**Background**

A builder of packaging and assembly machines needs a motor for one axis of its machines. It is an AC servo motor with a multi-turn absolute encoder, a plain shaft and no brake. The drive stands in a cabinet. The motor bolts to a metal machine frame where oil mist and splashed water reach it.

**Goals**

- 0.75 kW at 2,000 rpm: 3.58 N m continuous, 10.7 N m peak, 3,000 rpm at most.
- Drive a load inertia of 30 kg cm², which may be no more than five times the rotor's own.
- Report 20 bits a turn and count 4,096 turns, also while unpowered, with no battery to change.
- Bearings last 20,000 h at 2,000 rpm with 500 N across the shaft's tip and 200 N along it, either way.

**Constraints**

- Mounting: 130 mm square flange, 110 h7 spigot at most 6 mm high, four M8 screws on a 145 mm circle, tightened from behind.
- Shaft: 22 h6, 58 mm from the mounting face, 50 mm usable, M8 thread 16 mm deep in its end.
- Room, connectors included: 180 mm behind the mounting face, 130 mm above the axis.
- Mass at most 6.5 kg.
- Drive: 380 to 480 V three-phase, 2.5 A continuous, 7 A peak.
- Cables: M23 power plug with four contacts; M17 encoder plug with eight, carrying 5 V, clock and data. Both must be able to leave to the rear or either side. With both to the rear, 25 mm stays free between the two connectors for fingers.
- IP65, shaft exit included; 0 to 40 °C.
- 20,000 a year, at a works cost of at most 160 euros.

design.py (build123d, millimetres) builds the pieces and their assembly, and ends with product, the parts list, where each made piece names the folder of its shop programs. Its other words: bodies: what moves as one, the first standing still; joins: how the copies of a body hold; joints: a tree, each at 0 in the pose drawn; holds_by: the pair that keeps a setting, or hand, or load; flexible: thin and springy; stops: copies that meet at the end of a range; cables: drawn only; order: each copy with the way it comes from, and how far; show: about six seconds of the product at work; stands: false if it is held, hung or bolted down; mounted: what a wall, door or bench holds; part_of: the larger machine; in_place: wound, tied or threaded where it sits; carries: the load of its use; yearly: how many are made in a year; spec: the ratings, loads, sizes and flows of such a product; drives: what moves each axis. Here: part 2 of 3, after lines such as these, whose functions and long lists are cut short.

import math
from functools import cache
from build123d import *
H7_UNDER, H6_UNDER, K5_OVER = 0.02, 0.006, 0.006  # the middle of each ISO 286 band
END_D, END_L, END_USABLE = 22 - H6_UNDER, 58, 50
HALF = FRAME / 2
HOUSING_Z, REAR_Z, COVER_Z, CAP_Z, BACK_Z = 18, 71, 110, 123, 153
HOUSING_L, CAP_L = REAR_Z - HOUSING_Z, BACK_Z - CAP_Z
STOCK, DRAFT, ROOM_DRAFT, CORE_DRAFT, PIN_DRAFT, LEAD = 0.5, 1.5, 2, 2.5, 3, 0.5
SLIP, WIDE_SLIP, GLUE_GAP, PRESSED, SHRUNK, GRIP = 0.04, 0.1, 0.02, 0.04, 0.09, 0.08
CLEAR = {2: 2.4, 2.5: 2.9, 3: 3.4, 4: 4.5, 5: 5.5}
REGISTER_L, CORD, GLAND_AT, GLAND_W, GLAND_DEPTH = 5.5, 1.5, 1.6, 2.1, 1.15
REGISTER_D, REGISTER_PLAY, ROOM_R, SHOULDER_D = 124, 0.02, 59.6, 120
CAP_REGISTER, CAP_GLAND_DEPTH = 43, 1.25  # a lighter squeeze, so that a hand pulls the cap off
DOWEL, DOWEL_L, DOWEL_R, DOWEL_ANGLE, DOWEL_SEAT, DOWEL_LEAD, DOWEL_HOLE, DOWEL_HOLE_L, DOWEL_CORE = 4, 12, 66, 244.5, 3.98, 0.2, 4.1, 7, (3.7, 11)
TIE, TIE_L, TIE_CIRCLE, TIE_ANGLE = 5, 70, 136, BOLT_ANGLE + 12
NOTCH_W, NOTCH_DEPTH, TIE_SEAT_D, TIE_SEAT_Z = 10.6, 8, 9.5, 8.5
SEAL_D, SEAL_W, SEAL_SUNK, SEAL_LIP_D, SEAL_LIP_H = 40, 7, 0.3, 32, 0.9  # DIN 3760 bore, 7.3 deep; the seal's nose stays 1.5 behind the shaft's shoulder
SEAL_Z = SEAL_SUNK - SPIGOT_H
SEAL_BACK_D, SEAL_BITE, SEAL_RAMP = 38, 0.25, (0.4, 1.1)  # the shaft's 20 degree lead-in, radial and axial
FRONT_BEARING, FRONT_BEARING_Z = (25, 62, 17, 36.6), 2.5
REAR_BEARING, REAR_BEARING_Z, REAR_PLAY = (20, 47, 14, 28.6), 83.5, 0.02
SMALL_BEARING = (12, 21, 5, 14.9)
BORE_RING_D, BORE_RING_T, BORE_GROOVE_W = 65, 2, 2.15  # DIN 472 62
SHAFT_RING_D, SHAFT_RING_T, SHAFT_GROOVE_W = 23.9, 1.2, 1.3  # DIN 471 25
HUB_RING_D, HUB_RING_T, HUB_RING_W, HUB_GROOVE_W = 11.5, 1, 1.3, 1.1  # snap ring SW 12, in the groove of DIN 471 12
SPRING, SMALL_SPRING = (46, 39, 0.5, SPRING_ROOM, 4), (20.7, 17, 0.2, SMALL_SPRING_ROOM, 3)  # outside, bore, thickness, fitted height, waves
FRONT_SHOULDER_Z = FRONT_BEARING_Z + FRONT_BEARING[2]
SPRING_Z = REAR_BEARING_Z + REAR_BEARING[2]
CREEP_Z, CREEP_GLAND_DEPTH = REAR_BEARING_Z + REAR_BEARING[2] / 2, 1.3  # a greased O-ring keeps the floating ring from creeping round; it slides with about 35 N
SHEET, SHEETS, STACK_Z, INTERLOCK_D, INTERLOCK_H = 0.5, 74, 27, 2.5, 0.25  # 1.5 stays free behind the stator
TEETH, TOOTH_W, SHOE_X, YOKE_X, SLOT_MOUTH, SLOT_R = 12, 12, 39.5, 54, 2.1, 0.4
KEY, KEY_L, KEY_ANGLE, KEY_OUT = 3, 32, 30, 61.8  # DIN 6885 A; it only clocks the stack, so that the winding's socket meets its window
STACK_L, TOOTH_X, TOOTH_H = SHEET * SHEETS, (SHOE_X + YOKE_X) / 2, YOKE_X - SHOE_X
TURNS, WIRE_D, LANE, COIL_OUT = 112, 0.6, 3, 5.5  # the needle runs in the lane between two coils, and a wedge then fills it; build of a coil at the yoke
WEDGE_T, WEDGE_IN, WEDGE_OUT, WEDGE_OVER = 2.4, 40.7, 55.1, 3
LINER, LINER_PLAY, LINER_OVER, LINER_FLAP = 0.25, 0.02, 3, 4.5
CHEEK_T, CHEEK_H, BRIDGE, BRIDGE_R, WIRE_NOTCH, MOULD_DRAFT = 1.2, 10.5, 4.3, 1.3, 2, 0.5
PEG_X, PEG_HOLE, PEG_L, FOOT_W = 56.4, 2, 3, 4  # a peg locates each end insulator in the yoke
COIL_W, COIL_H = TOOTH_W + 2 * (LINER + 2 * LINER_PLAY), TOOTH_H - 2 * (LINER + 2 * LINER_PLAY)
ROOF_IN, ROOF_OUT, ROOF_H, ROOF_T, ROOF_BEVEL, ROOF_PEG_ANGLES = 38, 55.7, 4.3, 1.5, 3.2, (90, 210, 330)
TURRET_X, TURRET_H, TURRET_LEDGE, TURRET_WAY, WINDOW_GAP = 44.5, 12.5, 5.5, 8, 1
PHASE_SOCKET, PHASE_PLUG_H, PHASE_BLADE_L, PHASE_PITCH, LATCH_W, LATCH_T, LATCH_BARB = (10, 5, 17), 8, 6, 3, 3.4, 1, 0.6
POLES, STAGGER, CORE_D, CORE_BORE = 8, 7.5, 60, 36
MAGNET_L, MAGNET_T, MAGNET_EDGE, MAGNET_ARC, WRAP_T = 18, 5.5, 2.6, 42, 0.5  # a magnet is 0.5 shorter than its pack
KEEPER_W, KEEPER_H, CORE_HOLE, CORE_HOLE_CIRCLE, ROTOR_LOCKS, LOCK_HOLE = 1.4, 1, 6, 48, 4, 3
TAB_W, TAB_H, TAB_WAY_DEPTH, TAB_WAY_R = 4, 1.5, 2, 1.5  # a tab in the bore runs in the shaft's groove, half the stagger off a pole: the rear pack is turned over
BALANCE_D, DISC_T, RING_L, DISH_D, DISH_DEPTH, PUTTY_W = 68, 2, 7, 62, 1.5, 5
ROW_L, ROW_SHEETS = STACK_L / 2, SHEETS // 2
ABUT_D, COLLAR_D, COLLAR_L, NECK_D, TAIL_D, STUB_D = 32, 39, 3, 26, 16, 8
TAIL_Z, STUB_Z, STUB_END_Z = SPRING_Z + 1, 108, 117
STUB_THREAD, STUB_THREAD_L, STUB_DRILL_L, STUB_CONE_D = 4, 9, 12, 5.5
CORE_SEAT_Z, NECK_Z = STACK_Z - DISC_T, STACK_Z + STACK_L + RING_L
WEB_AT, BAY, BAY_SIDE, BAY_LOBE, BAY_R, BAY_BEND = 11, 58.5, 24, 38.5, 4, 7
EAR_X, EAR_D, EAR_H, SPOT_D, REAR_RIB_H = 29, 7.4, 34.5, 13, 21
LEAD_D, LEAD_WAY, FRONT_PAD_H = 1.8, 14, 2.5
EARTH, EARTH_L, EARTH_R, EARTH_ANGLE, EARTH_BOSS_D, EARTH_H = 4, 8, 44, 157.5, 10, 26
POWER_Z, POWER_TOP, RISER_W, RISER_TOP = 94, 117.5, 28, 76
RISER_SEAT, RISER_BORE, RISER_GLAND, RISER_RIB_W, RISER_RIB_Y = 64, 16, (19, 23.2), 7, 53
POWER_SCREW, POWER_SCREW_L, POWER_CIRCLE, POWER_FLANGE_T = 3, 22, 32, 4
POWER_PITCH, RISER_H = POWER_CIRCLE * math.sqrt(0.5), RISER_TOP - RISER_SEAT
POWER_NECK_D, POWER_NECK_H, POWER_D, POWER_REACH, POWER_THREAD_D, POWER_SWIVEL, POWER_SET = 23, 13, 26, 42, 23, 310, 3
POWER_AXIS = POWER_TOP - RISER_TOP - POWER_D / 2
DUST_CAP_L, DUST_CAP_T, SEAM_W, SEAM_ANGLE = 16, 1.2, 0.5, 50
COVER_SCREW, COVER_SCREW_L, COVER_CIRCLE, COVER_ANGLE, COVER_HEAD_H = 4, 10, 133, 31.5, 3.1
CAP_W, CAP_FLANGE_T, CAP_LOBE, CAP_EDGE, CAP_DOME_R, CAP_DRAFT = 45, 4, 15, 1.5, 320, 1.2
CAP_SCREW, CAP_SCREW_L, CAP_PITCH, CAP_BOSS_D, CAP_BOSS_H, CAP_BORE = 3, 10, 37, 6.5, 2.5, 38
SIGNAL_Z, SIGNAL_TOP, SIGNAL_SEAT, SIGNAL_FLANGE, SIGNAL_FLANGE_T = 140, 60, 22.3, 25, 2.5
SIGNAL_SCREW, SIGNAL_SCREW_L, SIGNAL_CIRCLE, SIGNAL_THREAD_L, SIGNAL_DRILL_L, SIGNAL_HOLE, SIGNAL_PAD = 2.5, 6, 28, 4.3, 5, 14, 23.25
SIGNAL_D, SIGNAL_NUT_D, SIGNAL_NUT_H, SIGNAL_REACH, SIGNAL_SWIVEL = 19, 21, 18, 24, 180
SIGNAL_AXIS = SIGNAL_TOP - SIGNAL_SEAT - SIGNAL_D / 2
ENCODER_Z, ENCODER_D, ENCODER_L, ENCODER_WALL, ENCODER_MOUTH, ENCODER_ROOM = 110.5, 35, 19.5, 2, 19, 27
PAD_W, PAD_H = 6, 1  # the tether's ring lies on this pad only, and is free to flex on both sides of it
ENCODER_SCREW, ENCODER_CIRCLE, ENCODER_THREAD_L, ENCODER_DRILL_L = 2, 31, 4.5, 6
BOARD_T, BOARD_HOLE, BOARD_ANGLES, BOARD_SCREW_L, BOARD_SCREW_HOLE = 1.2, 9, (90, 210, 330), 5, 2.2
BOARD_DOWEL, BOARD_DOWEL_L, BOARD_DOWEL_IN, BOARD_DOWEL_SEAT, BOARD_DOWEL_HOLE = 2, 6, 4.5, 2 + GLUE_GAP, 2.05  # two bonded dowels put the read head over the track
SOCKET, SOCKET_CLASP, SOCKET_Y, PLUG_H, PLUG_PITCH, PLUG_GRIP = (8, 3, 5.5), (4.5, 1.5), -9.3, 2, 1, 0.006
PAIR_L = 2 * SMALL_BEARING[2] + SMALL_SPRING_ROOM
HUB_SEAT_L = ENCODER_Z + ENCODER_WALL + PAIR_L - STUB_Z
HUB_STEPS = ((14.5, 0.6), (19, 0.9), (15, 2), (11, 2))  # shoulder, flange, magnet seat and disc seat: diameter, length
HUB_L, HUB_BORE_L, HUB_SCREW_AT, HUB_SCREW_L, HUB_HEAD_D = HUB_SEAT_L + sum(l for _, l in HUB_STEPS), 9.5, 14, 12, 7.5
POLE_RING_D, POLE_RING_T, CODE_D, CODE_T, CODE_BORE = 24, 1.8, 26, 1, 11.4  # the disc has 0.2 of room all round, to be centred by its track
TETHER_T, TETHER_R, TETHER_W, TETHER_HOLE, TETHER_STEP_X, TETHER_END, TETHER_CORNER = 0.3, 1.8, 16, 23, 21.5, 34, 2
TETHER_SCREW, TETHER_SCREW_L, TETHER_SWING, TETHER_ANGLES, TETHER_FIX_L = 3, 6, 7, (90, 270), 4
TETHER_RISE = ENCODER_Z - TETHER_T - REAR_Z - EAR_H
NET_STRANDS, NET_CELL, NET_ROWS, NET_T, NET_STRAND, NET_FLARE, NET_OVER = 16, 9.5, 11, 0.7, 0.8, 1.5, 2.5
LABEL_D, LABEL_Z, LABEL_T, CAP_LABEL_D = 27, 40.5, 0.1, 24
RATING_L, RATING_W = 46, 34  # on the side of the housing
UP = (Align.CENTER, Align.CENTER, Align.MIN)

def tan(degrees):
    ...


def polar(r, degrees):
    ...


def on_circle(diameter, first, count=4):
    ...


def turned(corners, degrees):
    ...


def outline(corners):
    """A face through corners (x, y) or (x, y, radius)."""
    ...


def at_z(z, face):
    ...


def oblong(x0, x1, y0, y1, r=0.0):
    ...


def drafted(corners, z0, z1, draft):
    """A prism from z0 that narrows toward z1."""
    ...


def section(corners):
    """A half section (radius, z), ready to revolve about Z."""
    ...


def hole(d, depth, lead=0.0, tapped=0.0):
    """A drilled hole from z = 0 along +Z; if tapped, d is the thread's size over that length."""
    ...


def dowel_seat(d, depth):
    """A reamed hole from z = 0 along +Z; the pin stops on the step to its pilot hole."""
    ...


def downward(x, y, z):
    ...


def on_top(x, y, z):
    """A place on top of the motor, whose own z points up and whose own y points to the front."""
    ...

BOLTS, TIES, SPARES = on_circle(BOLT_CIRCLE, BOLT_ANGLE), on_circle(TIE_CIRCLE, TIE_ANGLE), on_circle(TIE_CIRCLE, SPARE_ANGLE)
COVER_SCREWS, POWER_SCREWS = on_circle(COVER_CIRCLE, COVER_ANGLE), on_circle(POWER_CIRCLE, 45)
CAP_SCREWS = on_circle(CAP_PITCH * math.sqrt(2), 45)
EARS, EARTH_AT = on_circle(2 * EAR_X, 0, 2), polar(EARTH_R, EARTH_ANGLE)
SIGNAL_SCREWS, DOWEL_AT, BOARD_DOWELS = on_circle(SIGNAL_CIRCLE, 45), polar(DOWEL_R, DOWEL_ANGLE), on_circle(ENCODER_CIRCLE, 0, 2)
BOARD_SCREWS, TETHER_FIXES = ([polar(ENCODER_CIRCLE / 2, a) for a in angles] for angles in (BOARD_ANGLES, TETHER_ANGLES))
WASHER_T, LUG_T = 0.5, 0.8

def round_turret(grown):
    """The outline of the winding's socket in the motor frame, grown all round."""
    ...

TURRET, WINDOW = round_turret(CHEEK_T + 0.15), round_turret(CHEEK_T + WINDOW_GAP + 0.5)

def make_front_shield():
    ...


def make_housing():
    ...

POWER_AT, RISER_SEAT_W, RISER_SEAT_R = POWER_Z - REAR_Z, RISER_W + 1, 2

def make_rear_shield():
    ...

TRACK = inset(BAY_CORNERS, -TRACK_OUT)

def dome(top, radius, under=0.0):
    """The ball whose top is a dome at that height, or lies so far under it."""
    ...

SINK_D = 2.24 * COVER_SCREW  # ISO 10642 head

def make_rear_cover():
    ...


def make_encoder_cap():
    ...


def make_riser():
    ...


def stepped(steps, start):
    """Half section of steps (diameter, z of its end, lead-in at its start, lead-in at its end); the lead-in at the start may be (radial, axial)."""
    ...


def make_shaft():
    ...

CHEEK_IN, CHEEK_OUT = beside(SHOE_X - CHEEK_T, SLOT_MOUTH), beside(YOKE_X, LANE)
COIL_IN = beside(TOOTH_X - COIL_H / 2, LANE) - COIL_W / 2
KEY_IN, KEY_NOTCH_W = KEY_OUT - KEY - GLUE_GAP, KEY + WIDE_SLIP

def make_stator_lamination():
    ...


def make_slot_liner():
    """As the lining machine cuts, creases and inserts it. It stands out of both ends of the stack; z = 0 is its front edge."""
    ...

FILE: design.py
def make_insulator():
    """Caps one end of a tooth between two liners, and carries the wire over their edges: x is radial, z = 0 lies on the end of the stack."""
    a, side, peg = TOOTH_H / 2, TOOTH_W / 2, PEG_X - TOOTH_X
    lean = BRIDGE * tan(MOULD_DRAFT)
    with BuildPart() as part:
        for x, wide in ((-a - CHEEK_T / 2, CHEEK_IN), (a + CHEEK_T / 2, CHEEK_OUT)):
            with BuildSketch():
                with Locations((x, 0)):
                    Rectangle(CHEEK_T, 2 * wide)
            extrude(amount=CHEEK_H, taper=MOULD_DRAFT)
        extrude(Plane.YZ * outline([(-side, 0), (side, 0), (side - lean, BRIDGE, BRIDGE_R), (lean - side, BRIDGE, BRIDGE_R)]), a + CHEEK_T / 2, both=True)
        with BuildSketch():
            RectangleRounded(TOOTH_H, TOOTH_W - 2 * CHEEK_T, 0.6)
        extrude(amount=BRIDGE - CHEEK_T, taper=DRAFT, mode=Mode.SUBTRACT)
        add(drafted(oblong(a + CHEEK_T / 2, peg + FOOT_W / 2, -FOOT_W / 2, FOOT_W / 2, 0.3), 0, CHEEK_T, DRAFT))
        with Locations(downward(peg, 0, 0)):
            Cone((PEG_HOLE - SLIP) / 2, PEG_HOLE / 2 - 0.2, PEG_L, align=UP)
        with Locations((a, 0, CHEEK_H)):
            Box(3 * CHEEK_T, WIRE_NOTCH, 2 * WIRE_NOTCH, mode=Mode.SUBTRACT)
    return part.part


TURRET_OPENING = oblong(TURRET_X - TURRET_WAY / 2, TURRET_X + TURRET_WAY / 2, -PHASE_SOCKET[1] / 2, PHASE_SOCKET[1] / 2, 0.5)


def make_lead_ring():
    """Roofs the links and the star joint, and carries the winding's socket; three pegs clock it in the notches of the cheeks."""
    under, lean, bevel = ROOF_H - ROOF_T, 0.1, ROOF_BEVEL - ROOF_T * (2 - math.sqrt(2))
    with BuildPart() as part:
        revolve(section([(ROOF_IN, 0), (ROOF_IN + lean, ROOF_H), (ROOF_OUT - lean - ROOF_BEVEL, ROOF_H), (ROOF_OUT - lean, ROOF_H - ROOF_BEVEL), (ROOF_OUT, 0),
                         (ROOF_OUT - ROOF_T, 0), (ROOF_OUT - ROOF_T - lean, under - bevel), (ROOF_OUT - ROOF_T - lean - bevel, under), (ROOF_IN + ROOF_T + lean, under, 0.5), (ROOF_IN + ROOF_T, 0)]), Axis.Z)
        add(drafted(TURRET, ROOF_H, TURRET_H, MOULD_DRAFT))
        add(drafted(round_turret(0.15), TURRET_H, TURRET_LEDGE, 2 * MOULD_DRAFT), mode=Mode.SUBTRACT)
        add(drafted(TURRET_OPENING, 0, TURRET_LEDGE, MOULD_DRAFT), mode=Mode.SUBTRACT)
        with Locations(*[Rot(0, 0, angle) * downward(ROOF_OUT - ROOF_T / 2, 0, 0) for angle in ROOF_PEG_ANGLES]):
            Box(CHEEK_T, WIRE_NOTCH - WIDE_SLIP, WIRE_NOTCH - 0.3, align=UP)
    return part.part


def make_slot_wedge():
    """Parts the two phases of a slot, and is too thick to leave by its mouth: x is radial, y runs along the stack."""
    long = STACK_L / 2 + WEDGE_OVER
    with BuildPart() as part:
        with BuildSketch():
            add(outline(oblong(WEDGE_IN, WEDGE_OUT, -long, long, WEDGE_OVER)))
        extrude(amount=WEDGE_T / 2, both=True, taper=PIN_DRAFT)
    return part.part


def make_coil():
    """The envelope of the winding, about the middle of its tooth."""
    long, end = STACK_L + 2 * BRIDGE, COIL_H / 2
    with BuildPart() as part:
        for x, build in ((-end, COIL_IN - LINER), (LINER - end, COIL_IN), (end, COIL_OUT)):
            with BuildSketch(Plane.YZ.offset(x)):
                RectangleRounded(COIL_W + 2 * build, long + 2 * build, BRIDGE_R + build)
        loft(ruled=True)
        for x, flare in ((-end, LINER), (LINER - end, 0), (end - LINER, 0), (end, LINER)):
            with BuildSketch(Plane.YZ.offset(x)):
                RectangleRounded(COIL_W + 2 * flare, long + 2 * flare, BRIDGE_R + flare)
        loft(ruled=True, mode=Mode.SUBTRACT)
    return part.part


def rotor_rim():
    """The core's outline: an arc under each magnet, and a keeper rib between each two."""
    r, between = CORE_D / 2, 180 / POLES
    lean = math.radians(between - MAGNET_ARC / 2)
    root = (r - KEEPER_W / 2 * math.sin(lean)) / math.cos(lean)
    keeper = [(root, -KEEPER_W / 2, 0), (r + KEEPER_H, -KEEPER_W / 2, 0.3), (r + KEEPER_H, KEEPER_W / 2, 0.3), (root, KEEPER_W / 2, 0)]
    pole = [(r / math.cos(math.radians(MAGNET_ARC / 2)), 0, r), *turned(keeper, between)]
    return [corner for k in range(POLES) for corner in turned(pole, k * 360 / POLES - STAGGER / 2)]


CORE_HOLES = on_circle(CORE_HOLE_CIRCLE, -STAGGER / 2, POLES)
ROTOR_LOCK_AT, LOCK_HOLES = (on_circle(CORE_HOLE_CIRCLE, way * 180 / POLES, ROTOR_LOCKS) for way in (1, -1))  # the last pegs of each pack enter the holes of the other
TAB = oblong(CORE_BORE / 2 - TAB_H, CORE_BORE / 2 + 1, -TAB_W / 2, TAB_W / 2, 0.3)


def make_rotor_lamination():
    with BuildPart() as part:
        with BuildSketch():
            add(outline(rotor_rim()))
            Circle(CORE_BORE / 2, mode=Mode.SUBTRACT)
            add(outline(TAB))
            with Locations(*CORE_HOLES):
                Circle(CORE_HOLE / 2, mode=Mode.SUBTRACT)
            with Locations(*LOCK_HOLES):
                Circle(LOCK_HOLE / 2, mode=Mode.SUBTRACT)
        extrude(amount=SHEET)
        # Interlocks: each peg is pressed into the pit of the next sheet
        with Locations(*ROTOR_LOCK_AT):
            Cylinder(INTERLOCK_D / 2, SHEET + INTERLOCK_H, align=UP)
            Cylinder(INTERLOCK_D / 2, INTERLOCK_H, align=UP, mode=Mode.SUBTRACT)
    return part.part


MAGNET_TIP, CREST = polar(CORE_D / 2 + MAGNET_EDGE, MAGNET_ARC / 2), CORE_D / 2 + MAGNET_T
CREST_R = (MAGNET_TIP[1] ** 2 + (CREST - MAGNET_TIP[0]) ** 2) / (2 * (CREST - MAGNET_TIP[0]))


def make_magnet():
    (x, y), (u, v) = MAGNET_TIP, polar(CORE_D / 2, MAGNET_ARC / 2)
    with BuildPart() as part:
        with BuildSketch():
            with BuildLine():
                ThreePointArc((x, -y), (CREST, 0), (x, y))
                Line((x, y), (u, v))
                ThreePointArc((u, v), (CORE_D / 2, 0), (u, -v))
                Line((u, -v), (x, -y))
            make_face()
        extrude(amount=MAGNET_L)
    return part.part


def make_rotor_wrap():
    """Lies on the crests and spans the gaps between them."""
    with BuildPart() as part:
        with BuildSketch():
            for grown, mode in ((WRAP_T, Mode.ADD), (0, Mode.SUBTRACT)):
                corner = CREST - CREST_R + (CREST_R + grown) / math.cos(math.pi / POLES)
                add(outline([(x, y, CREST_R + grown) for x, y in on_circle(2 * corner, 0, POLES)]), mode=mode)
        extrude(amount=ROW_L)
    return part.part


DISC_BORE = CORE_BORE + 0.15  # passes over the knurl
DISC_HOLE, DISC_HOLES = 4, on_circle(55, 180 / POLES, POLES)  # take the front plane's putty


def make_balance_disc():
    with BuildPart() as part:
        with BuildSketch():
            Circle(BALANCE_D / 2)
            Circle(DISC_BORE / 2, mode=Mode.SUBTRACT)
            with Locations(*DISC_HOLES):
                Circle(DISC_HOLE / 2, mode=Mode.SUBTRACT)
        extrude(amount=DISC_T)
    return part.part


def make_balance_ring():
    """The rim of its dish holds the putty."""
    bore, rim, floor = CORE_BORE / 2, BALANCE_D / 2, RING_L - DISH_DEPTH
    with BuildPart() as part:
        revolve(section([(bore, 0.4), (bore + 0.2, 0.4), (bore + 0.8, 0), (rim, 0), (rim, RING_L), (DISH_D / 2, RING_L), (DISH_D / 2 - 0.3, floor), (bore, floor)]), Axis.Z)
    return part.part


def make_putty():
    with BuildPart() as part:
        with BuildSketch():
            with BuildLine():
                arc = CenterArc((0, 0), (DISH_D - PUTTY_W) / 2 - 0.3, 20, 18)
            SlotArc(arc, PUTTY_W)
        extrude(amount=2.5)
        fillet(part.edges().group_by(Axis.Z)[-1], 1.2)
    return part.part


ENCODER_SEAT = (SMALL_BEARING[1] + GLUE_GAP) / 2
ENCODER_FLOOR = ENCODER_WALL + PAIR_L
ENCODER_BORE = [(ENCODER_ROOM / 2, ENCODER_L), (ENCODER_ROOM / 2, ENCODER_FLOOR), (ENCODER_SEAT + LEAD, ENCODER_FLOOR), (ENCODER_SEAT, ENCODER_FLOOR - LEAD),
                (ENCODER_SEAT, ENCODER_WALL), (ENCODER_MOUTH / 2, ENCODER_WALL), (ENCODER_MOUTH / 2, 0)]


def make_encoder_body():
    with BuildPart() as part:
        revolve(section([*ENCODER_BORE, (ENCODER_D / 2, 0), (ENCODER_D / 2, ENCODER_L)]), Axis.Z)
        with PolarLocations((ENCODER_D + PAD_W) / 2, 2):
            Box(ENCODER_D, ENCODER_D, PAD_H, align=UP, mode=Mode.SUBTRACT)
        with Locations(*TETHER_FIXES, *[downward(x, y, ENCODER_L) for x, y in BOARD_SCREWS]):
            add(hole(ENCODER_SCREW, ENCODER_DRILL_L, tapped=ENCODER_THREAD_L), mode=Mode.SUBTRACT)
        with Locations(*[downward(x, y, ENCODER_L) for x, y in BOARD_DOWELS]):
            add(dowel_seat(BOARD_DOWEL_SEAT, BOARD_DOWEL_IN), mode=Mode.SUBTRACT)
    return part.part


HUB_ENDS = [HUB_SEAT_L + sum(l for _, l in HUB_STEPS[:k + 1]) for k in range(len(HUB_STEPS))]
HUB_PROFILE = stepped([(SMALL_BEARING[0] + K5_OVER, HUB_SEAT_L, LEAD, 0), *[(d, end, 0, 0.3 * (k > 1)) for k, ((d, _), end) in enumerate(zip(HUB_STEPS, HUB_ENDS))]], 0)
HUB_GROOVE_AT, HUB_RELIEF_AT = HUB_SEAT_L - PAIR_L - HUB_GROOVE_W, HUB_SEAT_L - HUB_GROOVE_W


def make_encoder_hub():
    with BuildPart() as part:
        revolve(section([(0, 0), *HUB_PROFILE, (0, HUB_L)]), Axis.Z)
        for z in (HUB_GROOVE_AT, HUB_RELIEF_AT):
            revolve(section(oblong(HUB_RING_D / 2, SMALL_BEARING[0], z, z + HUB_GROOVE_W)), Axis.Z, mode=Mode.SUBTRACT)
        revolve(section([(0, 0), (STUB_D / 2 + LEAD, 0), (STUB_D / 2, LEAD), (STUB_D / 2, HUB_BORE_L), (CLEAR[STUB_THREAD] / 2, HUB_BORE_L), (CLEAR[STUB_THREAD] / 2, HUB_SCREW_AT),
                         (HUB_HEAD_D / 2, HUB_SCREW_AT), (HUB_HEAD_D / 2, HUB_L), (0, HUB_L)]), Axis.Z, mode=Mode.SUBTRACT)
    return part.part


def tether_slot(x):
    """The arc along which a wing turns under its screw, to set the encoder's zero."""
    return SlotArc(Edge.make_three_point_arc(polar(x, -TETHER_SWING), (x, 0), polar(x, TETHER_SWING)), CLEAR[TETHER_SCREW], mode=Mode.PRIVATE).face()


TETHER_RIM = ENCODER_D / 2 + 0.5


def make_tether():
    """z = 0 is the front of its ring; the wings step forward onto the rear shield."""
    t, r, x, low = TETHER_T, TETHER_R, TETHER_STEP_X, -TETHER_RISE
    half = [(TETHER_END, low), (TETHER_END, low + t), (x + t, low + t, r), (x + t, t, r + t)]
    under = [(x, 0, r), (x, low, r + t)]
    flip = lambda points: [(-p[0], *p[1:]) for p in points]
    with BuildPart() as part:
        extrude(Plane.XZ * outline([*half, *flip(half[::-1]), *flip(under[::-1]), *under]), TETHER_RIM, both=True)
        with BuildSketch(Plane.XY.offset(low)):
            Circle(TETHER_RIM)
            RectangleRounded(2 * TETHER_END, TETHER_W, TETHER_CORNER)
            Circle(TETHER_HOLE / 2, mode=Mode.SUBTRACT)
            with Locations(*TETHER_FIXES):
                Circle(CLEAR[ENCODER_SCREW] / 2, mode=Mode.SUBTRACT)
            for side, _ in EARS:
                add(tether_slot(side), mode=Mode.SUBTRACT)
        extrude(amount=t - low, mode=Mode.INTERSECT)
    return part.part


BOARD_D = ENCODER_D + 0.6


def make_encoder_board():
    with BuildPart() as part:
        with BuildSketch():
            Circle(BOARD_D / 2)
            Circle(BOARD_HOLE / 2, mode=Mode.SUBTRACT)
            with Locations(*BOARD_SCREWS):
                Circle(BOARD_SCREW_HOLE / 2, mode=Mode.SUBTRACT)
            with Locations(*BOARD_DOWELS):
                Circle(BOARD_DOWEL_HOLE / 2, mode=Mode.SUBTRACT)
        extrude(amount=BOARD_T)
    return part.part


# Bought pieces


def ring(outer, inner, high):
    with BuildPart(mode=Mode.PRIVATE) as part:
        Cylinder(outer / 2, high, align=UP)
        Cylinder(inner / 2, high, align=UP, mode=Mode.SUBTRACT)
    return part.part


def sector(inner, outer, middle, arc, z, high):
    with BuildPart(mode=Mode.PRIVATE) as part:
        revolve(Rot(0, 0, middle - arc / 2) * section([(inner, z), (outer, z), (outer, z + high), (inner, z + high)]), Axis.Z, arc)
    return part.part


def make_key():
    """DIN 6885 A, standing on z = 0 with its length along y."""
    with BuildPart() as part:
        with BuildSketch():
            SlotOverall(KEY_L, KEY, rotation=90)
        extrude(amount=KEY)
        chamfer(part.edges().group_by(Axis.Z)[0] + part.edges().group_by(Axis.Z)[-1], 0.2)
    return part.part


def shank(d, length):
    return [(0, -length), (0.38 * d, -length), (d / 2, 0.12 * d - length)]


def cap_screw(d, length):
    """ISO 4762."""
    head, key = {2.5: (4.5, 2), 3: (5.5, 2.5), 4: (7, 3), 5: (8.5, 4)}[d]
    with BuildPart() as part:
        revolve(section([*shank(d, length), (d / 2, 0), (head / 2, 0), (head / 2, 0.9 * d), (head / 2 - 0.08 * d, d), (0, d)]), Axis.Z)
        with BuildSketch(Plane.XY.offset(d)):
            RegularPolygon(key / 2, 6, major_radius=False)
        extrude(amount=-0.55 * d, mode=Mode.SUBTRACT)
    return part.part


def pan_screw(d, length):
    """ISO 7045."""
    head, high = {2: (4, 1.6), 3: (5.6, 2.4), 4: (8, 3.1)}[d]
    with BuildPart() as part:
        revolve(section([*shank(d, length), (d / 2, 0), (head / 2, 0), (head / 2, high, 0.55 * high), (0, high)]), Axis.Z)
        with BuildSketch(Plane.XY.offset(high)):
            Rectangle(head / 2, d / 5)
            Rectangle(d / 5, head / 2)
        extrude(amount=-0.6 * high, mode=Mode.SUBTRACT)
    return part.part


def make_connector_screw():
    """A low round head, whose serrations cut through the paint."""
    d, head, high = POWER_SCREW, 5.4, 2
    with BuildPart() as part:
        revolve(section([*shank(d, POWER_SCREW_L), (d / 2, 0), (head / 2, 0), (head / 2, high, 0.7 * high), (0, high)]), Axis.Z)
        with PolarLocations(head / 2, 12):
            Box(1.4, 0.4, 0.2, align=UP, mode=Mode.SUBTRACT)
        with BuildSketch(Plane.XY.offset(high)):
            RegularPolygon(1, 6, major_radius=False)
        extrude(amount=-0.6 * high, mode=Mode.SUBTRACT)
    return part.part


def dowel(d, length):
    """ISO 2338."""
    with BuildPart() as part:
        Cylinder(d / 2, length, align=UP)
        chamfer(part.edges().filter_by(GeomType.CIRCLE), d / 10)
    return part.part


def make_cover_screw():
    """ISO 10642."""
    d = COVER_SCREW
    with BuildPart() as part:
        revolve(section([*shank(d, COVER_SCREW_L), (d / 2, (d - SINK_D) / 2), (SINK_D / 2, 0), (0, 0)]), Axis.Z)
        with BuildSketch():
            RegularPolygon(1.25, 6, major_radius=False)
        extrude(amount=-1.8, mode=Mode.SUBTRACT)
    return part.part


def race(bearing):
    """Radius of the ball track, radius of a ball, and the edge break."""
    bore, outside, wide, _ = bearing
    return (bore + outside) / 4, 0.145 * (outside - bore), 0.06 * wide


def inner_ring(bearing):
    (bore, _, wide, land), (track, ball, edge) = bearing, race(bearing)
    with BuildPart() as part:
        revolve(section([(bore / 2, edge), (bore / 2 + edge, 0), (land / 2, 0), (land / 2, wide), (bore / 2 + edge, wide), (bore / 2, wide - edge)]), Axis.Z)
        with Locations((0, 0, wide / 2)):
            Torus(track, ball + 0.01, mode=Mode.SUBTRACT)
    return part.part


def outer_ring(bearing):
    (_, outside, wide, land), (track, ball, edge) = bearing, race(bearing)
    lip, shoulder, rim, seal = land / 2 + 0.05, track + 0.6 * ball, outside / 2, 0.3 + 0.06 * wide
    side = [(rim, edge), (rim - edge, 0), (shoulder, 0), (shoulder, 0.3), (lip, 0.3), (lip, seal), (shoulder, seal)]
    with BuildPart() as part:
        revolve(section([*side, *[(r, wide - z) for r, z in side[::-1]]]), Axis.Z)
        with Locations((0, 0, wide / 2)):
            Torus(track, ball)
    return part.part


def o_ring(bore):
    with BuildPart() as part:
        Torus((bore + CORD) / 2, CORD / 2)
    return part.part


def make_cover_o_ring():
    """As it lies in its groove."""
    path = outline(TRACK).outer_wire()
    with BuildPart() as part:
        with BuildSketch(Plane(path.position_at(0), z_dir=path.tangent_at(0))):
            Circle(CORD / 2)
        sweep(path=path)
    return part.part


def circlip(groove, beam, lug, thick, eye):
    """DIN 471 on a shaft, or with beam and lug negative DIN 472 in a bore."""
    r, way = groove / 2, math.copysign(1, beam)
    with BuildPart() as part:
        add(sector(*sorted((r, r + beam)), 270, 340, 0, thick))
        for side in (-1, 1):
            middle = 90 + side * (10 + math.degrees(abs(lug) / 2 / r))
            add(sector(*sorted((r, r + lug)), middle, math.degrees(abs(lug) / r), 0, thick))
            with Locations(polar(r + lug / 2 + 0.1 * way, middle)):
                Cylinder(eye / 2, thick, align=UP, mode=Mode.SUBTRACT)
    return part.part


def make_hub_circlip():
    """A snap ring without lugs: it stays within the face of the bearing's inner ring, clear of its shield and outer ring."""
    with BuildPart() as part:
        add(sector(HUB_RING_D / 2, HUB_RING_D / 2 + HUB_RING_W, 270, 340, 0, HUB_RING_T))
    return part.part


def wave_washer(outside, bore, thick, high, waves):
    """As fitted; its name gives its free height."""
    rise = (high - thick) / 2
    wave = lambda d: Edge.make_spline([(*polar(d / 2, a), rise * (1 + math.cos(math.radians(waves * a)))) for a in range(0, 360, 5)], periodic=True)
    with BuildPart() as part:
        add(Solid.extrude(Face.make_surface_from_curves(wave(bore), wave(outside)), (0, 0, thick)))
    return part.part


def make_oil_seal():
    """DIN 3760 AS 25 x 40 x 7: the case opens inward, the dust lip stands proud; both lips press on the shaft."""
    shaft, rim, lip = FRONT_BEARING[0] / 2 - SEAL_BITE, (SEAL_D + SEAL_BITE) / 2, SEAL_LIP_D / 2
    with BuildPart() as part:
        revolve(section([(rim, SEAL_W), (rim, 0.3), (rim - 0.3, 0), (lip + 0.6, 0), (lip, -SEAL_LIP_H), (lip - 1.4, -SEAL_LIP_H), (shaft + 1, -0.2), (shaft, -0.2), (shaft, 0.2), (shaft + 1, 1.5),
                         (shaft, 4.5), (shaft, 4.9), (shaft + 1, 6), (shaft + 3, 6), (shaft + 3, 2), (rim - 1.8, 2), (rim - 1.8, SEAL_W)]), Axis.Z)
    return part.part


def phase_blades(grown=0.0):
    """The three silos of the winding's plug; two cut corners of the first key it."""
    a, cut = PHASE_PITCH / 2 - 0.3 + grown, 0.7
    keyed = [(-a, cut - a), (cut - a, -a), (a - cut, -a), (a, cut - a), (a, a), (-a, a)]
    return [Pos((k - 1) * PHASE_PITCH, 0) * outline(oblong(-a, a, -a, a) if k else keyed) for k in range(3)]


CATCH_AT, CATCH_L = 3.5, 2  # under the socket's mouth; length of its ramp


def make_phase_socket():
    """z = 0 is its foot, where the coils' tails enter; the catch for the plug's latch stands on -y."""
    _, wide, high = PHASE_SOCKET
    with BuildPart() as part:
        with BuildSketch():
            RectangleRounded(*PHASE_SOCKET[:2], 0.3)
        extrude(amount=high)
        for blade in phase_blades(SLIP):
            extrude(at_z(high - PHASE_BLADE_L - 0.2, blade), high, mode=Mode.SUBTRACT)
        extrude(Plane.YZ * outline([(-wide / 2, high - CATCH_AT), (-wide / 2, high - CATCH_AT + CATCH_L), (-wide / 2 - LATCH_BARB - 0.1, high - CATCH_AT)]), LATCH_W / 2, both=True)
    return part.part


def make_phase_plug():
    """z = 0 lies on the socket's mouth."""
    long, wide, _ = PHASE_SOCKET
    wall, arm, hook = -wide / 2, -wide / 2 - LATCH_BARB - 0.2, -CATCH_AT - 0.05
    with BuildPart() as part:
        Box(long, wide, PHASE_PLUG_H, align=UP)
        for blade in phase_blades():
            extrude(blade, -PHASE_BLADE_L)
        latch = [(wall, PHASE_PLUG_H - 2), (wall, PHASE_PLUG_H - 0.5), (arm - LATCH_T, PHASE_PLUG_H - 0.5), (arm - LATCH_T, hook - CATCH_L), (arm, hook - CATCH_L), (wall - 0.1, hook), (arm, hook), (arm, PHASE_PLUG_H - 2)]
        extrude(Plane.YZ * outline(latch), LATCH_W / 2, both=True)
    return part.part


BUSH_WALL, BUSH_BITE = 0.8, 0.15


def make_lead_bush():
    """Lines the way of the leads through the rear shield and the riser; its collar lies on the riser's seat."""
    r, foot = LEAD_WAY / 2, BAY - 1 - RISER_SEAT
    with BuildPart() as part:
        revolve(section([(r - BUSH_WALL, foot), (r - 0.3, foot), (r + BUSH_BITE, foot + 0.8), (r + BUSH_BITE, 0), (r + 1, 0), (r + 1, 1), (r, 1), (r, RISER_H), (r - BUSH_WALL, RISER_H)]), Axis.Z)
    return part.part


LUG_BARREL, LUG_D = (6, 13), 3.6


def make_earth_lug():
    """DIN 46237 ring terminal; its barrel lies along +X."""
    with BuildPart() as part:
        with BuildSketch():
            Circle(4)
            Rectangle(LUG_BARREL[0] + 1, LUG_D - 1, align=(Align.MIN, Align.CENTER))
            Circle(4.3 / 2, mode=Mode.SUBTRACT)
        extrude(amount=LUG_T)
        with Locations(Pos(LUG_BARREL[0], 0, LUG_D / 2 + 0.1) * Rot(0, 90, 0)):
            add(ring(LUG_D, 2, LUG_BARREL[1] - LUG_BARREL[0]))
    return part.part


def make_earth_washer():
    """DIN 6798 A, as flattened."""
    with BuildPart() as part:
        add(ring(8, 4.3, WASHER_T))
        with PolarLocations(4, 11):
            Box(2, 0.4, WASHER_T, align=UP, mode=Mode.SUBTRACT)
    return part.part


STAR_D, STAR_L = 4.5, 9


def make_star_joint():
    """An insulated closed-end crimp, open at z = 0."""
    with BuildPart() as part:
        revolve(section([(0, STAR_L), (STAR_D / 2, STAR_L, 1.5), (STAR_D / 2, 0), (STAR_D / 2 - 0.6, 0), (STAR_D / 2 - 0.6, 3), (0, 3)]), Axis.Z)
    return part.part


def swivel_post(bore, r, z, travel):
    """The tube on which an elbow turns, with its retaining bead and its stop."""
    with BuildPart(mode=Mode.PRIVATE) as part:
        revolve(section([(bore / 2, z), (r, z), (r, z + 4), (r + 0.8, z + 4), (r, z + 6), (bore / 2, z + 6)]), Axis.Z)
        add(sector(r - 0.5, r + 1, 90, (360 - travel) / 2, z, 2.5))
    return part.part


def swivel_room(r, z, travel):
    """The room for that post in the elbow, less the elbow's own stop."""
    with BuildPart(mode=Mode.PRIVATE) as part:
        revolve(section([(0, z), (r + 1.1, z), (r + 1.1, z + 2.6), (r + 0.02, z + 2.6), (r + 0.02, z + 4), (r + 0.9, z + 4), (r + 0.9, z + 6.1), (0, z + 6.1)]), Axis.Z)
        add(sector(r + 0.02, r + 1.5, 270, (360 - travel) / 2, z, 2.6), mode=Mode.SUBTRACT)
    return part.part


def barrel(axis):
    """The frame of an elbow's barrel: its z runs to the rear."""
    return Pos(0, 0, axis) * Rot(90, 0, 0)


def seam(shell, y, axis, across):
    """The groove where the lid meets an elbow's shell: it slants from the top of the front, through the barrel's axis at y, to the rear of the neck."""
    with BuildPart(mode=Mode.PRIVATE) as part:
        with Locations(Pos(0, y, axis) * Rot(SEAM_ANGLE, 0, 0)):
            Box(2 * across, 2 * across, SEAM_W)
        add(scale(shell, 1 - 1.6 * SEAM_W / across, about=(0, 0, axis), mode=Mode.PRIVATE), mode=Mode.SUBTRACT)
    return part.part


POWER_POST, POWER_BORE, POWER_INSERT_AT = 10, 20, (20, 30)
SIGNAL_POST, SIGNAL_BORE, SIGNAL_INSERT_AT = 7, 14, (10, 15)
POWER_PINS, POWER_PIN_D, SIGNAL_PINS, CRIMP_L = on_circle(9, 45), 2, on_circle(8, 247.5, 8), 1.5


def make_power_base():
    with BuildPart() as part:
        with BuildSketch():
            RectangleRounded(RISER_W, RISER_W, RISER_SEAT_R - 0.5)
        extrude(amount=POWER_FLANGE_T)
        chamfer(part.edges().group_by(Axis.Z)[0] + part.edges().group_by(Axis.Z)[-1], 0.4)
        Cylinder(POWER_NECK_D / 2, POWER_NECK_H, align=UP)
        with Locations((0, 0, POWER_NECK_H - 2.5)):
            Cylinder(POWER_NECK_D / 2 + 0.8, 2.5, align=UP)
        Box(POWER_D - 0.6, 7, POWER_NECK_H - 2.5, align=UP)  # a lug on each side of the neck
        Cylinder(RISER_BORE / 2, POWER_NECK_H, align=UP, mode=Mode.SUBTRACT)
        add(swivel_post(RISER_BORE, POWER_POST, POWER_NECK_H, POWER_SWIVEL))
        add(ring(RISER_GLAND[1], RISER_GLAND[0], GLAND_DEPTH), mode=Mode.SUBTRACT)
        with Locations(*POWER_SCREWS):
            Cylinder(CLEAR[POWER_SCREW] / 2, POWER_FLANGE_T, align=UP, mode=Mode.SUBTRACT)
    return part.part


def make_power_elbow():
    r, top = POWER_D / 2, POWER_TOP - RISER_TOP
    with BuildPart() as part:
        extrude(at_z(POWER_NECK_H, outline([(r, -r, r - 0.1), (r, 4, 3), (8, r - 2.6, 2), (6.3, r - 1.2, 0.5), (5.7, r + 0.6, 0.8), (-5.7, r + 0.6, 0.8), (-6.3, r - 1.2, 0.5), (-8, r - 2.6, 2), (-r, 4, 3), (-r, -r, r - 0.1)])), top - POWER_NECK_H)
        extrude(Plane.XZ * outline([(r + 0.1, 0), (r + 0.1, top - 12, 20), (r - 1.2, top - 2.2, 4), (4, top, 12), (-4, top, 12), (1.2 - r, top - 2.2, 4), (-r - 0.1, top - 12, 20), (-r - 0.1, 0)]), POWER_D, both=True, mode=Mode.INTERSECT)
        extrude(Plane.YZ * outline([(r + 1, top - 2.5), (r + 1, top + 1), (r - 2.5, top + 1)]), POWER_D, both=True, mode=Mode.SUBTRACT)
        with Locations((0, r - 0.2, POWER_NECK_H)):
            Box(4, 0.8, 5)
        thread = POWER_REACH - DUST_CAP_L
        with Locations(barrel(POWER_AXIS)):
            add(revolve(section([(0, 0), (r - 0.1, 0), (r - 0.1, thread - 1.5), (r - 1, thread - 0.5), (POWER_THREAD_D / 2, thread - 0.5), (POWER_THREAD_D / 2, POWER_REACH), (0, POWER_REACH)]), Axis.Z, mode=Mode.PRIVATE))
        # The seam of the lid, and the pip with its rib on each side
        add(seam(part.part, 0, POWER_AXIS, POWER_D), mode=Mode.SUBTRACT)
        with Locations(Pos(0, -12, POWER_AXIS) * Rot(0, 90, 0)):
            Cylinder(3.5, POWER_D + 0.8)
            with Locations((0, -2)):
                Box(1, 18, POWER_D + 0.4)
        with Locations(barrel(POWER_AXIS) * Pos(0, 0, -RISER_BORE / 4)):
            Cylinder(POWER_BORE / 2, POWER_REACH + RISER_BORE, align=UP, mode=Mode.SUBTRACT)
        Cylinder(RISER_BORE / 2, POWER_AXIS + RISER_BORE / 2, align=UP, mode=Mode.SUBTRACT)
        add(swivel_room(POWER_POST, POWER_NECK_H, POWER_SWIVEL), mode=Mode.SUBTRACT)
    return part.part


def contact_insert(bore, high, pins, d, long):
    """The keyed insulator with its pins, and their crimp barrels behind."""
    with BuildPart() as part:
        Cylinder((bore + SLIP) / 2, high, align=UP)
        with Locations((0, bore / 2 - 0.9, high)):
            Box(1.5, 1.2, long, align=UP)
        with Locations(*[(x, y, -CRIMP_L) for x, y in pins]):
            Cylinder(d / 2, CRIMP_L + high + long, align=UP)
    return part.part


EARTH_PIN, EARTH_CLIP_T, EARTH_CLIP_W = 2, 0.4, 3.4


def make_earth_clip():
    """Bonds the earth contact to the shell: it lies behind the insert, round that contact, and presses on the bore."""
    x, y = POWER_PINS[EARTH_PIN]
    with BuildPart() as part:
        with BuildSketch():
            with Locations(Pos(2 * x, 2 * y) * Rot(0, 0, math.degrees(math.atan2(y, x)))):
                SlotCenterToCenter(2 * math.hypot(x, y), EARTH_CLIP_W)
            Circle((POWER_BORE + SLIP) / 2, mode=Mode.INTERSECT)
            with Locations((x, y)):
                Circle(POWER_PIN_D / 2, mode=Mode.SUBTRACT)
        extrude(amount=-EARTH_CLIP_T)
    return part.part


def make_dust_cap():
    r = (POWER_THREAD_D - GRIP) / 2
    with BuildPart() as part:
        revolve(section([(0, DUST_CAP_L), (r, DUST_CAP_L), (r, 0), (POWER_D / 2, 0), (POWER_D / 2, DUST_CAP_T), (r + DUST_CAP_T, DUST_CAP_T),
                         (r + DUST_CAP_T, DUST_CAP_L + DUST_CAP_T, 1), (0, DUST_CAP_L + DUST_CAP_T)]), Axis.Z)
    return part.part


SIGNAL_PILOT_L, SIGNAL_WAY, SIGNAL_GLAND = 2, 11, (16, 20.2)


def make_signal_base():
    with BuildPart() as part:
        with BuildSketch():
            RectangleRounded(SIGNAL_FLANGE, SIGNAL_FLANGE, 2.5)
            with Locations(*SIGNAL_SCREWS):
                Circle(SIGNAL_SCREW / 2 + 0.1, mode=Mode.SUBTRACT)
        extrude(amount=SIGNAL_FLANGE_T)
        add(ring(SIGNAL_GLAND[1], SIGNAL_GLAND[0], GLAND_DEPTH), mode=Mode.SUBTRACT)
        with Locations((0, 0, -SIGNAL_PILOT_L)):
            Cylinder(SIGNAL_HOLE / 2 - WIDE_SLIP, SIGNAL_PILOT_L, align=UP)
        Cylinder(SIGNAL_WAY / 2, 4 * SIGNAL_FLANGE_T, mode=Mode.SUBTRACT)
        add(swivel_post(SIGNAL_WAY, SIGNAL_POST, SIGNAL_FLANGE_T, SIGNAL_SWIVEL))
    return part.part

def make_signal_elbow():
    r = SIGNAL_D / 2
    with BuildPart() as part:
        with BuildSketch(Plane.XY.offset(SIGNAL_FLANGE_T)):
            Circle(SIGNAL_NUT_D / 2)
            with PolarLocations(SIGNAL_NUT_D / 2 + 0.6, 12):
                Circle(1.3, mode=Mode.SUBTRACT)
        extrude(amount=SIGNAL_NUT_H - SIGNAL_FLANGE_T)
        extrude(at_z(SIGNAL_NUT_H, outline([(r, -r, 6), (r, r, 6), (-r, r, 6), (-r, -r, 6)])), SIGNAL_AXIS - SIGNAL_NUT_H)
        with Locations(barrel(SIGNAL_AXIS)):
            add(revolve(section([(0, -r - 0.1), (r + 0.01, -r - 0.1, 2), (r + 0.01, SIGNAL_REACH - 8), (r - 1, SIGNAL_REACH - 8), (r - 1, SIGNAL_REACH), (0, SIGNAL_REACH)]), Axis.Z, mode=Mode.PRIVATE))
        # The seam of the lid, and the groove under the nut's crown
        add(seam(part.part, 2, SIGNAL_AXIS, SIGNAL_D) & Pos(0, 0, SIGNAL_NUT_H + SEAM_W) * Box(2 * SIGNAL_D, 2 * SIGNAL_D, 2 * SIGNAL_D, align=UP, mode=Mode.PRIVATE), mode=Mode.SUBTRACT)
        with Locations((0, 0, SIGNAL_NUT_H - 3)):
            add(ring(SIGNAL_NUT_D + 1, SIGNAL_NUT_D - 0.8, SEAM_W), mode=Mode.SUBTRACT)
        with Locations(barrel(SIGNAL_AXIS) * Pos(0, 0, -SIGNAL_WAY / 2 - 0.5)):
            Cylinder(SIGNAL_BORE / 2, 2 * SIGNAL_REACH, align=UP, mode=Mode.SUBTRACT)
        Cylinder(SIGNAL_WAY / 2, SIGNAL_AXIS, align=UP, mode=Mode.SUBTRACT)
        add(swivel_room(SIGNAL_POST, SIGNAL_FLANGE_T, SIGNAL_SWIVEL), mode=Mode.SUBTRACT)
    return part.part


def plug_blade(grown=0.0):
    """The keyed part of the harness plug that enters the socket."""
    long, wide, _ = SOCKET
    return outline([(x * (long / 2 - 0.6 + grown), y) for x, y in ((1, -wide / 2 + 0.5 - grown), (1, 0.2 + grown))] + [(2.9 + grown, 0.2 + grown), (2.9 + grown, wide / 2 - 0.5 + grown),
                   (-2.9 - grown, wide / 2 - 0.5 + grown), (-2.9 - grown, 0.2 + grown), (0.6 - long / 2 - grown, 0.2 + grown), (0.6 - long / 2 - grown, 0.5 - wide / 2 - grown)])


def make_socket():
    with BuildPart() as part:
        Box(*SOCKET, align=UP)
        with Locations((0, (SOCKET[1] + SOCKET_CLASP[1]) / 2)):
            Box(*SOCKET_CLASP, SOCKET[2], align=UP)
        extrude(at_z(1.3, plug_blade()), SOCKET[2], mode=Mode.SUBTRACT)
    return part.part


def make_plug():
    with BuildPart() as part:
        Box(*SOCKET[:2], PLUG_H, align=UP)
        extrude(plug_blade(PLUG_GRIP), 1.3 - SOCKET[2])
    return part.part


def make_shaft_net():
    """Diamond mesh, stretched over the shaft; its cut ends spring outward."""
    r, pitch = (END_D - GRIP) / 2, NET_CELL / 2
    wide, long = math.pi * END_D / NET_STRANDS, NET_ROWS * pitch
    open_part = 1 - NET_STRAND * math.hypot(wide, NET_CELL) / (wide * NET_CELL)
    diamond = lambda x: Plane.YZ.offset(x) * outline([(u * open_part * x * tan(180 / NET_STRANDS), v * open_part * pitch) for u, v in ((1, 0), (0, 1), (-1, 0), (0, -1))])
    inside = [(r + NET_FLARE / 2, 0), (r, pitch), (r, long - 2 * pitch), (r + NET_FLARE, long)]
    with BuildPart() as part:
        revolve(section([*inside, *[(x + NET_T, z) for x, z in inside[::-1]]]), Axis.Z)
        mesh = loft([diamond(r - 1), diamond(r + NET_FLARE + 2)], ruled=True, mode=Mode.PRIVATE)
        with Locations(*[Pos(0, 0, row * pitch) * Rot(0, 0, (k + row / 2 + 0.25) * 360 / NET_STRANDS) for row in range(NET_ROWS + 1) for k in range(NET_STRANDS)]):
            add(mesh, mode=Mode.SUBTRACT)
    return part.part


def make_label():
    with BuildPart() as part:
        Cylinder(LABEL_D / 2, LABEL_T, align=UP)
    return part.part


def make_cap_label():
    """Follows the dome of the encoder cap's back; z = 0 is the cap's joint face."""
    with BuildPart() as part:
        with Locations((0, 0, CAP_L - 1)):
            Cylinder(CAP_LABEL_D / 2, 2, align=UP)
        add(dome(CAP_L, CAP_DOME_R, -LABEL_T), mode=Mode.INTERSECT)
        add(dome(CAP_L, CAP_DOME_R), mode=Mode.SUBTRACT)
    return part.part


def make_rating_label():
    with BuildPart() as part:
        with BuildSketch():
            RectangleRounded(RATING_W, RATING_L, 2)
        extrude(amount=LABEL_T)
    return part.part


MOTOR = Location(Plane(origin=(0, 0, HALF), x_dir=(-1, 0, 0), z_dir=(0, 1, 0)))
RISER, POWER = MOTOR * on_top(0, RISER_SEAT, POWER_Z), MOTOR * on_top(0, RISER_TOP, POWER_Z)
POWER_TURRET, SIGNAL_TURRET = on_top(0, RISER_TOP, POWER_Z) * Rot(0, 0, POWER_SET), on_top(0, SIGNAL_SEAT, SIGNAL_Z)
ELBOW, SIGNAL = MOTOR * POWER_TURRET, MOTOR * SIGNAL_TURRET
TOOTH_ANGLES = [k * 360 / TEETH for k in range(TEETH)]
MAGNET_ANGLES = [(row, k * 360 / POLES + (row - 0.5) * STAGGER) for row in (0, 1) for k in range(POLES)]
STACK_END_Z, BOARD_Z, GLAND_MID = STACK_Z + STACK_L, ENCODER_Z + ENCODER_L, GLAND_AT + GLAND_W / 2
LUG = Pos(*EARTH_AT, REAR_Z + EARTH_H) * Rot(0, 0, -90)
ROOF_Z = STACK_END_Z + CHEEK_H
PHASE_SOCKET_Z = ROOF_Z + TURRET_LEDGE
PHASE_PLUG_Z = PHASE_SOCKET_Z + PHASE_SOCKET[2]
PHASE_ANGLES, PHASE_WAYS = (-30, 0, 30), [TURRET_X + k * PHASE_PITCH for k in (0, 1, -1)]  # each phase's first coil, and its place in the connector
LINK_Z, LINK_RADII, STAR_R, STAR_ANGLE, STAR_Z = 76.6, (50.5, 47.5, 44.5), 46.5, -41, 75
STAR = Rot(0, 0, STAR_ANGLE) * Pos(STAR_R, 0, STAR_Z) * Rot(-90, 0, 0)
POWER_INSERT, SIGNAL_INSERT = ELBOW * barrel(POWER_AXIS) * Pos(0, 0, POWER_INSERT_AT[0]), SIGNAL * barrel(SIGNAL_AXIS) * Pos(0, 0, SIGNAL_INSERT_AT[0])


def at(z, x=0.0, y=0.0, turn=0.0):
    return MOTOR * Pos(x, y, z) * Rot(0, 0, turn)


if __name__ == "__main__":
    stator_sheet, rotor_sheet, insulator, coil, magnet, wrap = make_stator_lamination(), make_rotor_lamination(), make_insulator(), make_coil(), make_magnet(), make_rotor_wrap()
    tie_screw, power_screw, cover_screw, cap_fix = cap_screw(TIE, TIE_L), make_connector_screw(), make_cover_screw(), cap_screw(CAP_SCREW, CAP_SCREW_L)
    wing_screw, body_screw, board_screw = pan_screw(TETHER_SCREW, TETHER_SCREW_L), pan_screw(ENCODER_SCREW, TETHER_FIX_L), pan_screw(ENCODER_SCREW, BOARD_SCREW_L)
    small_inner, small_outer, riser_ring, washer = inner_ring(SMALL_BEARING), outer_ring(SMALL_BEARING), o_ring(RISER_GLAND[0] + 1), ring(7, 3.2, WASHER_T)
    shield_ring, wedge, liner = o_ring(REGISTER_D - 2 * CORD), make_slot_wedge(), make_slot_liner()
    frame_dowel, board_dowel, signal_screw = dowel(DOWEL, DOWEL_L), dowel(BOARD_DOWEL, BOARD_DOWEL_L), cap_screw(SIGNAL_SCREW, SIGNAL_SCREW_L)
    small_at = [at(ENCODER_Z + ENCODER_WALL + k * (PAIR_L - SMALL_BEARING[2])) for k in (0, 1)]
    assembly = Compound(children=[
        MOTOR * make_front_shield(),  # Front shield-1
        at(HOUSING_Z) * make_housing(),  # Housing-1
        at(REAR_Z) * make_rear_shield(),  # Rear shield-1
        at(COVER_Z) * make_rear_cover(),  # Rear cover-1
        at(CAP_Z) * make_encoder_cap(),  # Encoder cap-1
        RISER * make_riser(),  # Riser-1
        *[at(STACK_Z + k * SHEET) * stator_sheet for k in range(SHEETS)],  # Stator lamination
        *[at(z, turn=a) * Pos(TOOTH_X, 0) * Rot(flip, 0, 0) * insulator for z, flip in ((STACK_Z, 180), (STACK_END_Z, 0)) for a in TOOTH_ANGLES],  # Insulator
        *[at(STACK_Z - LINER_OVER, turn=a) * liner for a in TOOTH_ANGLES],  # Slot liner
        *[at(STACK_Z + ROW_L, turn=a) * Pos(TOOTH_X, 0) * coil for a in TOOTH_ANGLES],  # Coil
        *[at(STACK_Z + ROW_L, turn=a + 180 / TEETH) * Rot(90, 0, 0) * wedge for a in TOOTH_ANGLES],  # Slot wedge
        at(STACK_Z + ROW_L, turn=KEY_ANGLE - 90) * on_top(0, KEY_IN, 0) * make_key(),  # Stator key-1
        MOTOR * STAR * make_star_joint(),  # Star joint-1
        at(ROOF_Z) * make_lead_ring(),  # Lead ring-1
        at(PHASE_SOCKET_Z, TURRET_X) * make_phase_socket(),  # Phase socket-1
        at(PHASE_PLUG_Z, TURRET_X) * make_phase_plug(),  # Phase plug-1
        MOTOR * make_shaft(),  # Shaft-1
        at(CORE_SEAT_Z) * make_balance_disc(),  # Balance disc-1
        *[at(z) * Rot(flip, 0, 0) * Pos(0, 0, k * SHEET) * rotor_sheet for z, flip in ((STACK_Z, 0), (STACK_END_Z, 180)) for k in range(ROW_SHEETS)],  # Rotor lamination
        *[at(STACK_Z + (row + 0.5) * ROW_L - MAGNET_L / 2, turn=a) * magnet for row, a in MAGNET_ANGLES],  # Magnet
        *[at(STACK_Z + row * ROW_L, turn=(row - 0.5) * STAGGER) * wrap for row in (0, 1)],  # Rotor wrap
        at(STACK_END_Z) * make_balance_ring(),  # Balance ring-1
        at(NECK_Z - DISH_DEPTH) * make_putty(),  # Putty-1
        at(FRONT_BEARING_Z) * inner_ring(FRONT_BEARING),  # Front bearing inner-1
        at(FRONT_BEARING_Z) * outer_ring(FRONT_BEARING),  # Front bearing outer-1
        at(REAR_BEARING_Z) * inner_ring(REAR_BEARING),  # Rear bearing inner-1
        at(REAR_BEARING_Z) * outer_ring(REAR_BEARING),  # Rear bearing outer-1
        at(FRONT_SHOULDER_Z) * circlip(BORE_RING_D, -5.5, -7.3, BORE_RING_T, 2.5),  # Bore circlip-1
        at(FRONT_BEARING_Z - SHAFT_RING_T) * circlip(SHAFT_RING_D, 3, 4.4, SHAFT_RING_T, 2),  # Shaft circlip-1
        at(SPRING_Z) * wave_washer(*SPRING),  # Wave spring-1
        at(CREEP_Z) * o_ring(REAR_BEARING[1]),  # Bearing O-ring-1
        at(SEAL_Z) * make_oil_seal(),  # Oil seal-1
        *[at(z) * shield_ring for z in (HOUSING_Z + GLAND_MID, REAR_Z - GLAND_MID)],  # Shield O-ring
        at(COVER_Z + GLAND_DEPTH / 2) * make_cover_o_ring(),  # Cover O-ring-1
        at(CAP_Z - GLAND_MID) * o_ring(CAP_REGISTER - 2 * CORD),  # Cap O-ring-1
        *[place * Pos(0, 0, GLAND_DEPTH / 2) * riser_ring for place in (RISER, POWER)],  # Riser O-ring
        SIGNAL * Pos(0, 0, GLAND_DEPTH / 2) * o_ring(SIGNAL_GLAND[0] + 1),  # Signal O-ring-1
        *[at(z - DOWEL_L / 2, *DOWEL_AT) * frame_dowel for z in (HOUSING_Z, REAR_Z)],  # Frame dowel
        *[MOTOR * downward(x, y, TIE_SEAT_Z) * tie_screw for x, y in TIES],  # Tie screw
        *[at(COVER_Z + COVER_HEAD_H, x, y) * cover_screw for x, y in COVER_SCREWS],  # Cover screw
        *[at(CAP_Z + CAP_FLANGE_T, x, y) * cap_fix for x, y in CAP_SCREWS],  # Cap screw
        *[POWER * Pos(x, y, POWER_FLANGE_T) * power_screw for x, y in POWER_SCREWS],  # Connector screw
        *[SIGNAL * Pos(x, y, SIGNAL_FLANGE_T) * signal_screw for x, y in SIGNAL_SCREWS],  # Signal screw
        RISER * make_lead_bush(),  # Lead bush-1
        MOTOR * LUG * make_earth_lug(),  # Earth lug-1
        MOTOR * LUG * Pos(0, 0, LUG_T) * make_earth_washer(),  # Earth washer-1
        MOTOR * LUG * Pos(0, 0, LUG_T + WASHER_T) * pan_screw(EARTH, EARTH_L),  # Earth screw-1
        POWER * make_power_base(),  # Power base-1
        ELBOW * make_power_elbow(),  # Power elbow-1
        POWER_INSERT * contact_insert(POWER_BORE, POWER_INSERT_AT[1] - POWER_INSERT_AT[0], POWER_PINS, POWER_PIN_D, 9),  # Power insert-1
        POWER_INSERT * make_earth_clip(),  # Earth clip-1
        ELBOW * barrel(POWER_AXIS) * Pos(0, 0, POWER_REACH - DUST_CAP_L) * make_dust_cap(),  # Dust cap-1
        SIGNAL * make_signal_base(),  # Signal base-1
        SIGNAL * make_signal_elbow(),  # Signal elbow-1
        SIGNAL_INSERT * contact_insert(SIGNAL_BORE, SIGNAL_INSERT_AT[1] - SIGNAL_INSERT_AT[0], SIGNAL_PINS, 1, 6),  # Signal insert-1
        at(ENCODER_Z) * make_encoder_body(),  # Encoder body-1
        at(STUB_Z) * make_encoder_hub(),  # Encoder hub-1
        *[place * small_inner for place in small_at],  # Encoder bearing inner
        *[place * small_outer for place in small_at],  # Encoder bearing outer
        at(ENCODER_Z + ENCODER_WALL + SMALL_BEARING[2]) * wave_washer(*SMALL_SPRING),  # Encoder spring-1
        at(STUB_Z + HUB_GROOVE_AT + HUB_GROOVE_W - HUB_RING_T) * make_hub_circlip(),  # Hub circlip-1
        at(STUB_Z + HUB_ENDS[1]) * ring(POLE_RING_D, HUB_STEPS[2][0] + 2 * GLUE_GAP, POLE_RING_T),  # Counter magnet-1
        at(STUB_Z + HUB_ENDS[2]) * ring(CODE_D, CODE_BORE, CODE_T),  # Code disc-1
        at(STUB_Z + HUB_SCREW_AT) * cap_screw(STUB_THREAD, HUB_SCREW_L),  # Hub screw-1
        *[at(BOARD_Z - BOARD_DOWEL_IN, x, y) * board_dowel for x, y in BOARD_DOWELS],  # Board dowel
        at(BOARD_Z) * make_encoder_board(),  # Encoder board-1
        *[at(BOARD_Z + BOARD_T, x, y) * board_screw for x, y in BOARD_SCREWS],  # Board screw
        at(BOARD_Z + BOARD_T, 0, SOCKET_Y) * make_socket(),  # Board socket-1
        at(BOARD_Z + BOARD_T + SOCKET[2], 0, SOCKET_Y) * make_plug(),  # Harness plug-1
        at(ENCODER_Z - TETHER_T) * make_tether(),  # Tether-1
        *[MOTOR * downward(x, y, ENCODER_Z - TETHER_T) * body_screw for x, y in TETHER_FIXES],  # Tether screw
        *[at(REAR_Z + EAR_H + TETHER_T, x, y) * washer for x, y in EARS],  # Wing washer
        *[at(REAR_Z + EAR_H + TETHER_T + WASHER_T, x, y) * wing_screw for x, y in EARS],  # Wing screw
        at(-END_L - NET_OVER) * make_shaft_net(),  # Shaft net-1
        MOTOR * on_top(0, HALF, LABEL_Z) * make_label(),  # Label-1
        MOTOR * Rot(0, 0, 90) * on_top(0, HALF, HOUSING_Z + HOUSING_L / 2) * make_rating_label(),  # Rating label-1
        at(CAP_Z) * make_cap_label(),  # Cap label-1
    ])


def world(x, y, z):
    return [round(v, 3) for v in (MOTOR * Pos(x, y, z)).position]


def heading(x, y, z):
    return [round(-x, 4), round(z, 4), round(y, 4)]


def wire(d, colour, corners, turning=None, bend=3.4):
    """A wire along straight runs, with bends of so many diameters; its last run may lie in a turning elbow."""
    points, stations = [Vector(c) for c in corners], []
    runs = [(b - a).normalized() for a, b in zip(points, points[1:])]
    for p, a, b in zip(points[1:], runs, runs[1:]):
        back = bend * d * tan(a.get_angle(b) / 2)
        stations += [(p - a * back, a), (p + b * back, b)] if back > d / 2 else [(p, (a + b).normalized())]
    stations = [(points[0], runs[0]), *stations, (points[-1], runs[-1])]
    bodies = ["stator"] * (len(stations) - 3) + [turning or "stator"] * 3
    return {"d": d, "finish": f"{colour} plastic", "through": [[body, world(*p), heading(*way)] for body, (p, way) in zip(bodies, stations)]}


def coil_end(angle, r, across=0.0):
    build = COIL_IN + (COIL_OUT - COIL_IN) * (r - TOOTH_X + COIL_H / 2) / COIL_H
    return tuple((Rot(0, 0, angle) * Pos(r, across, STACK_END_Z + BRIDGE + build)).position)
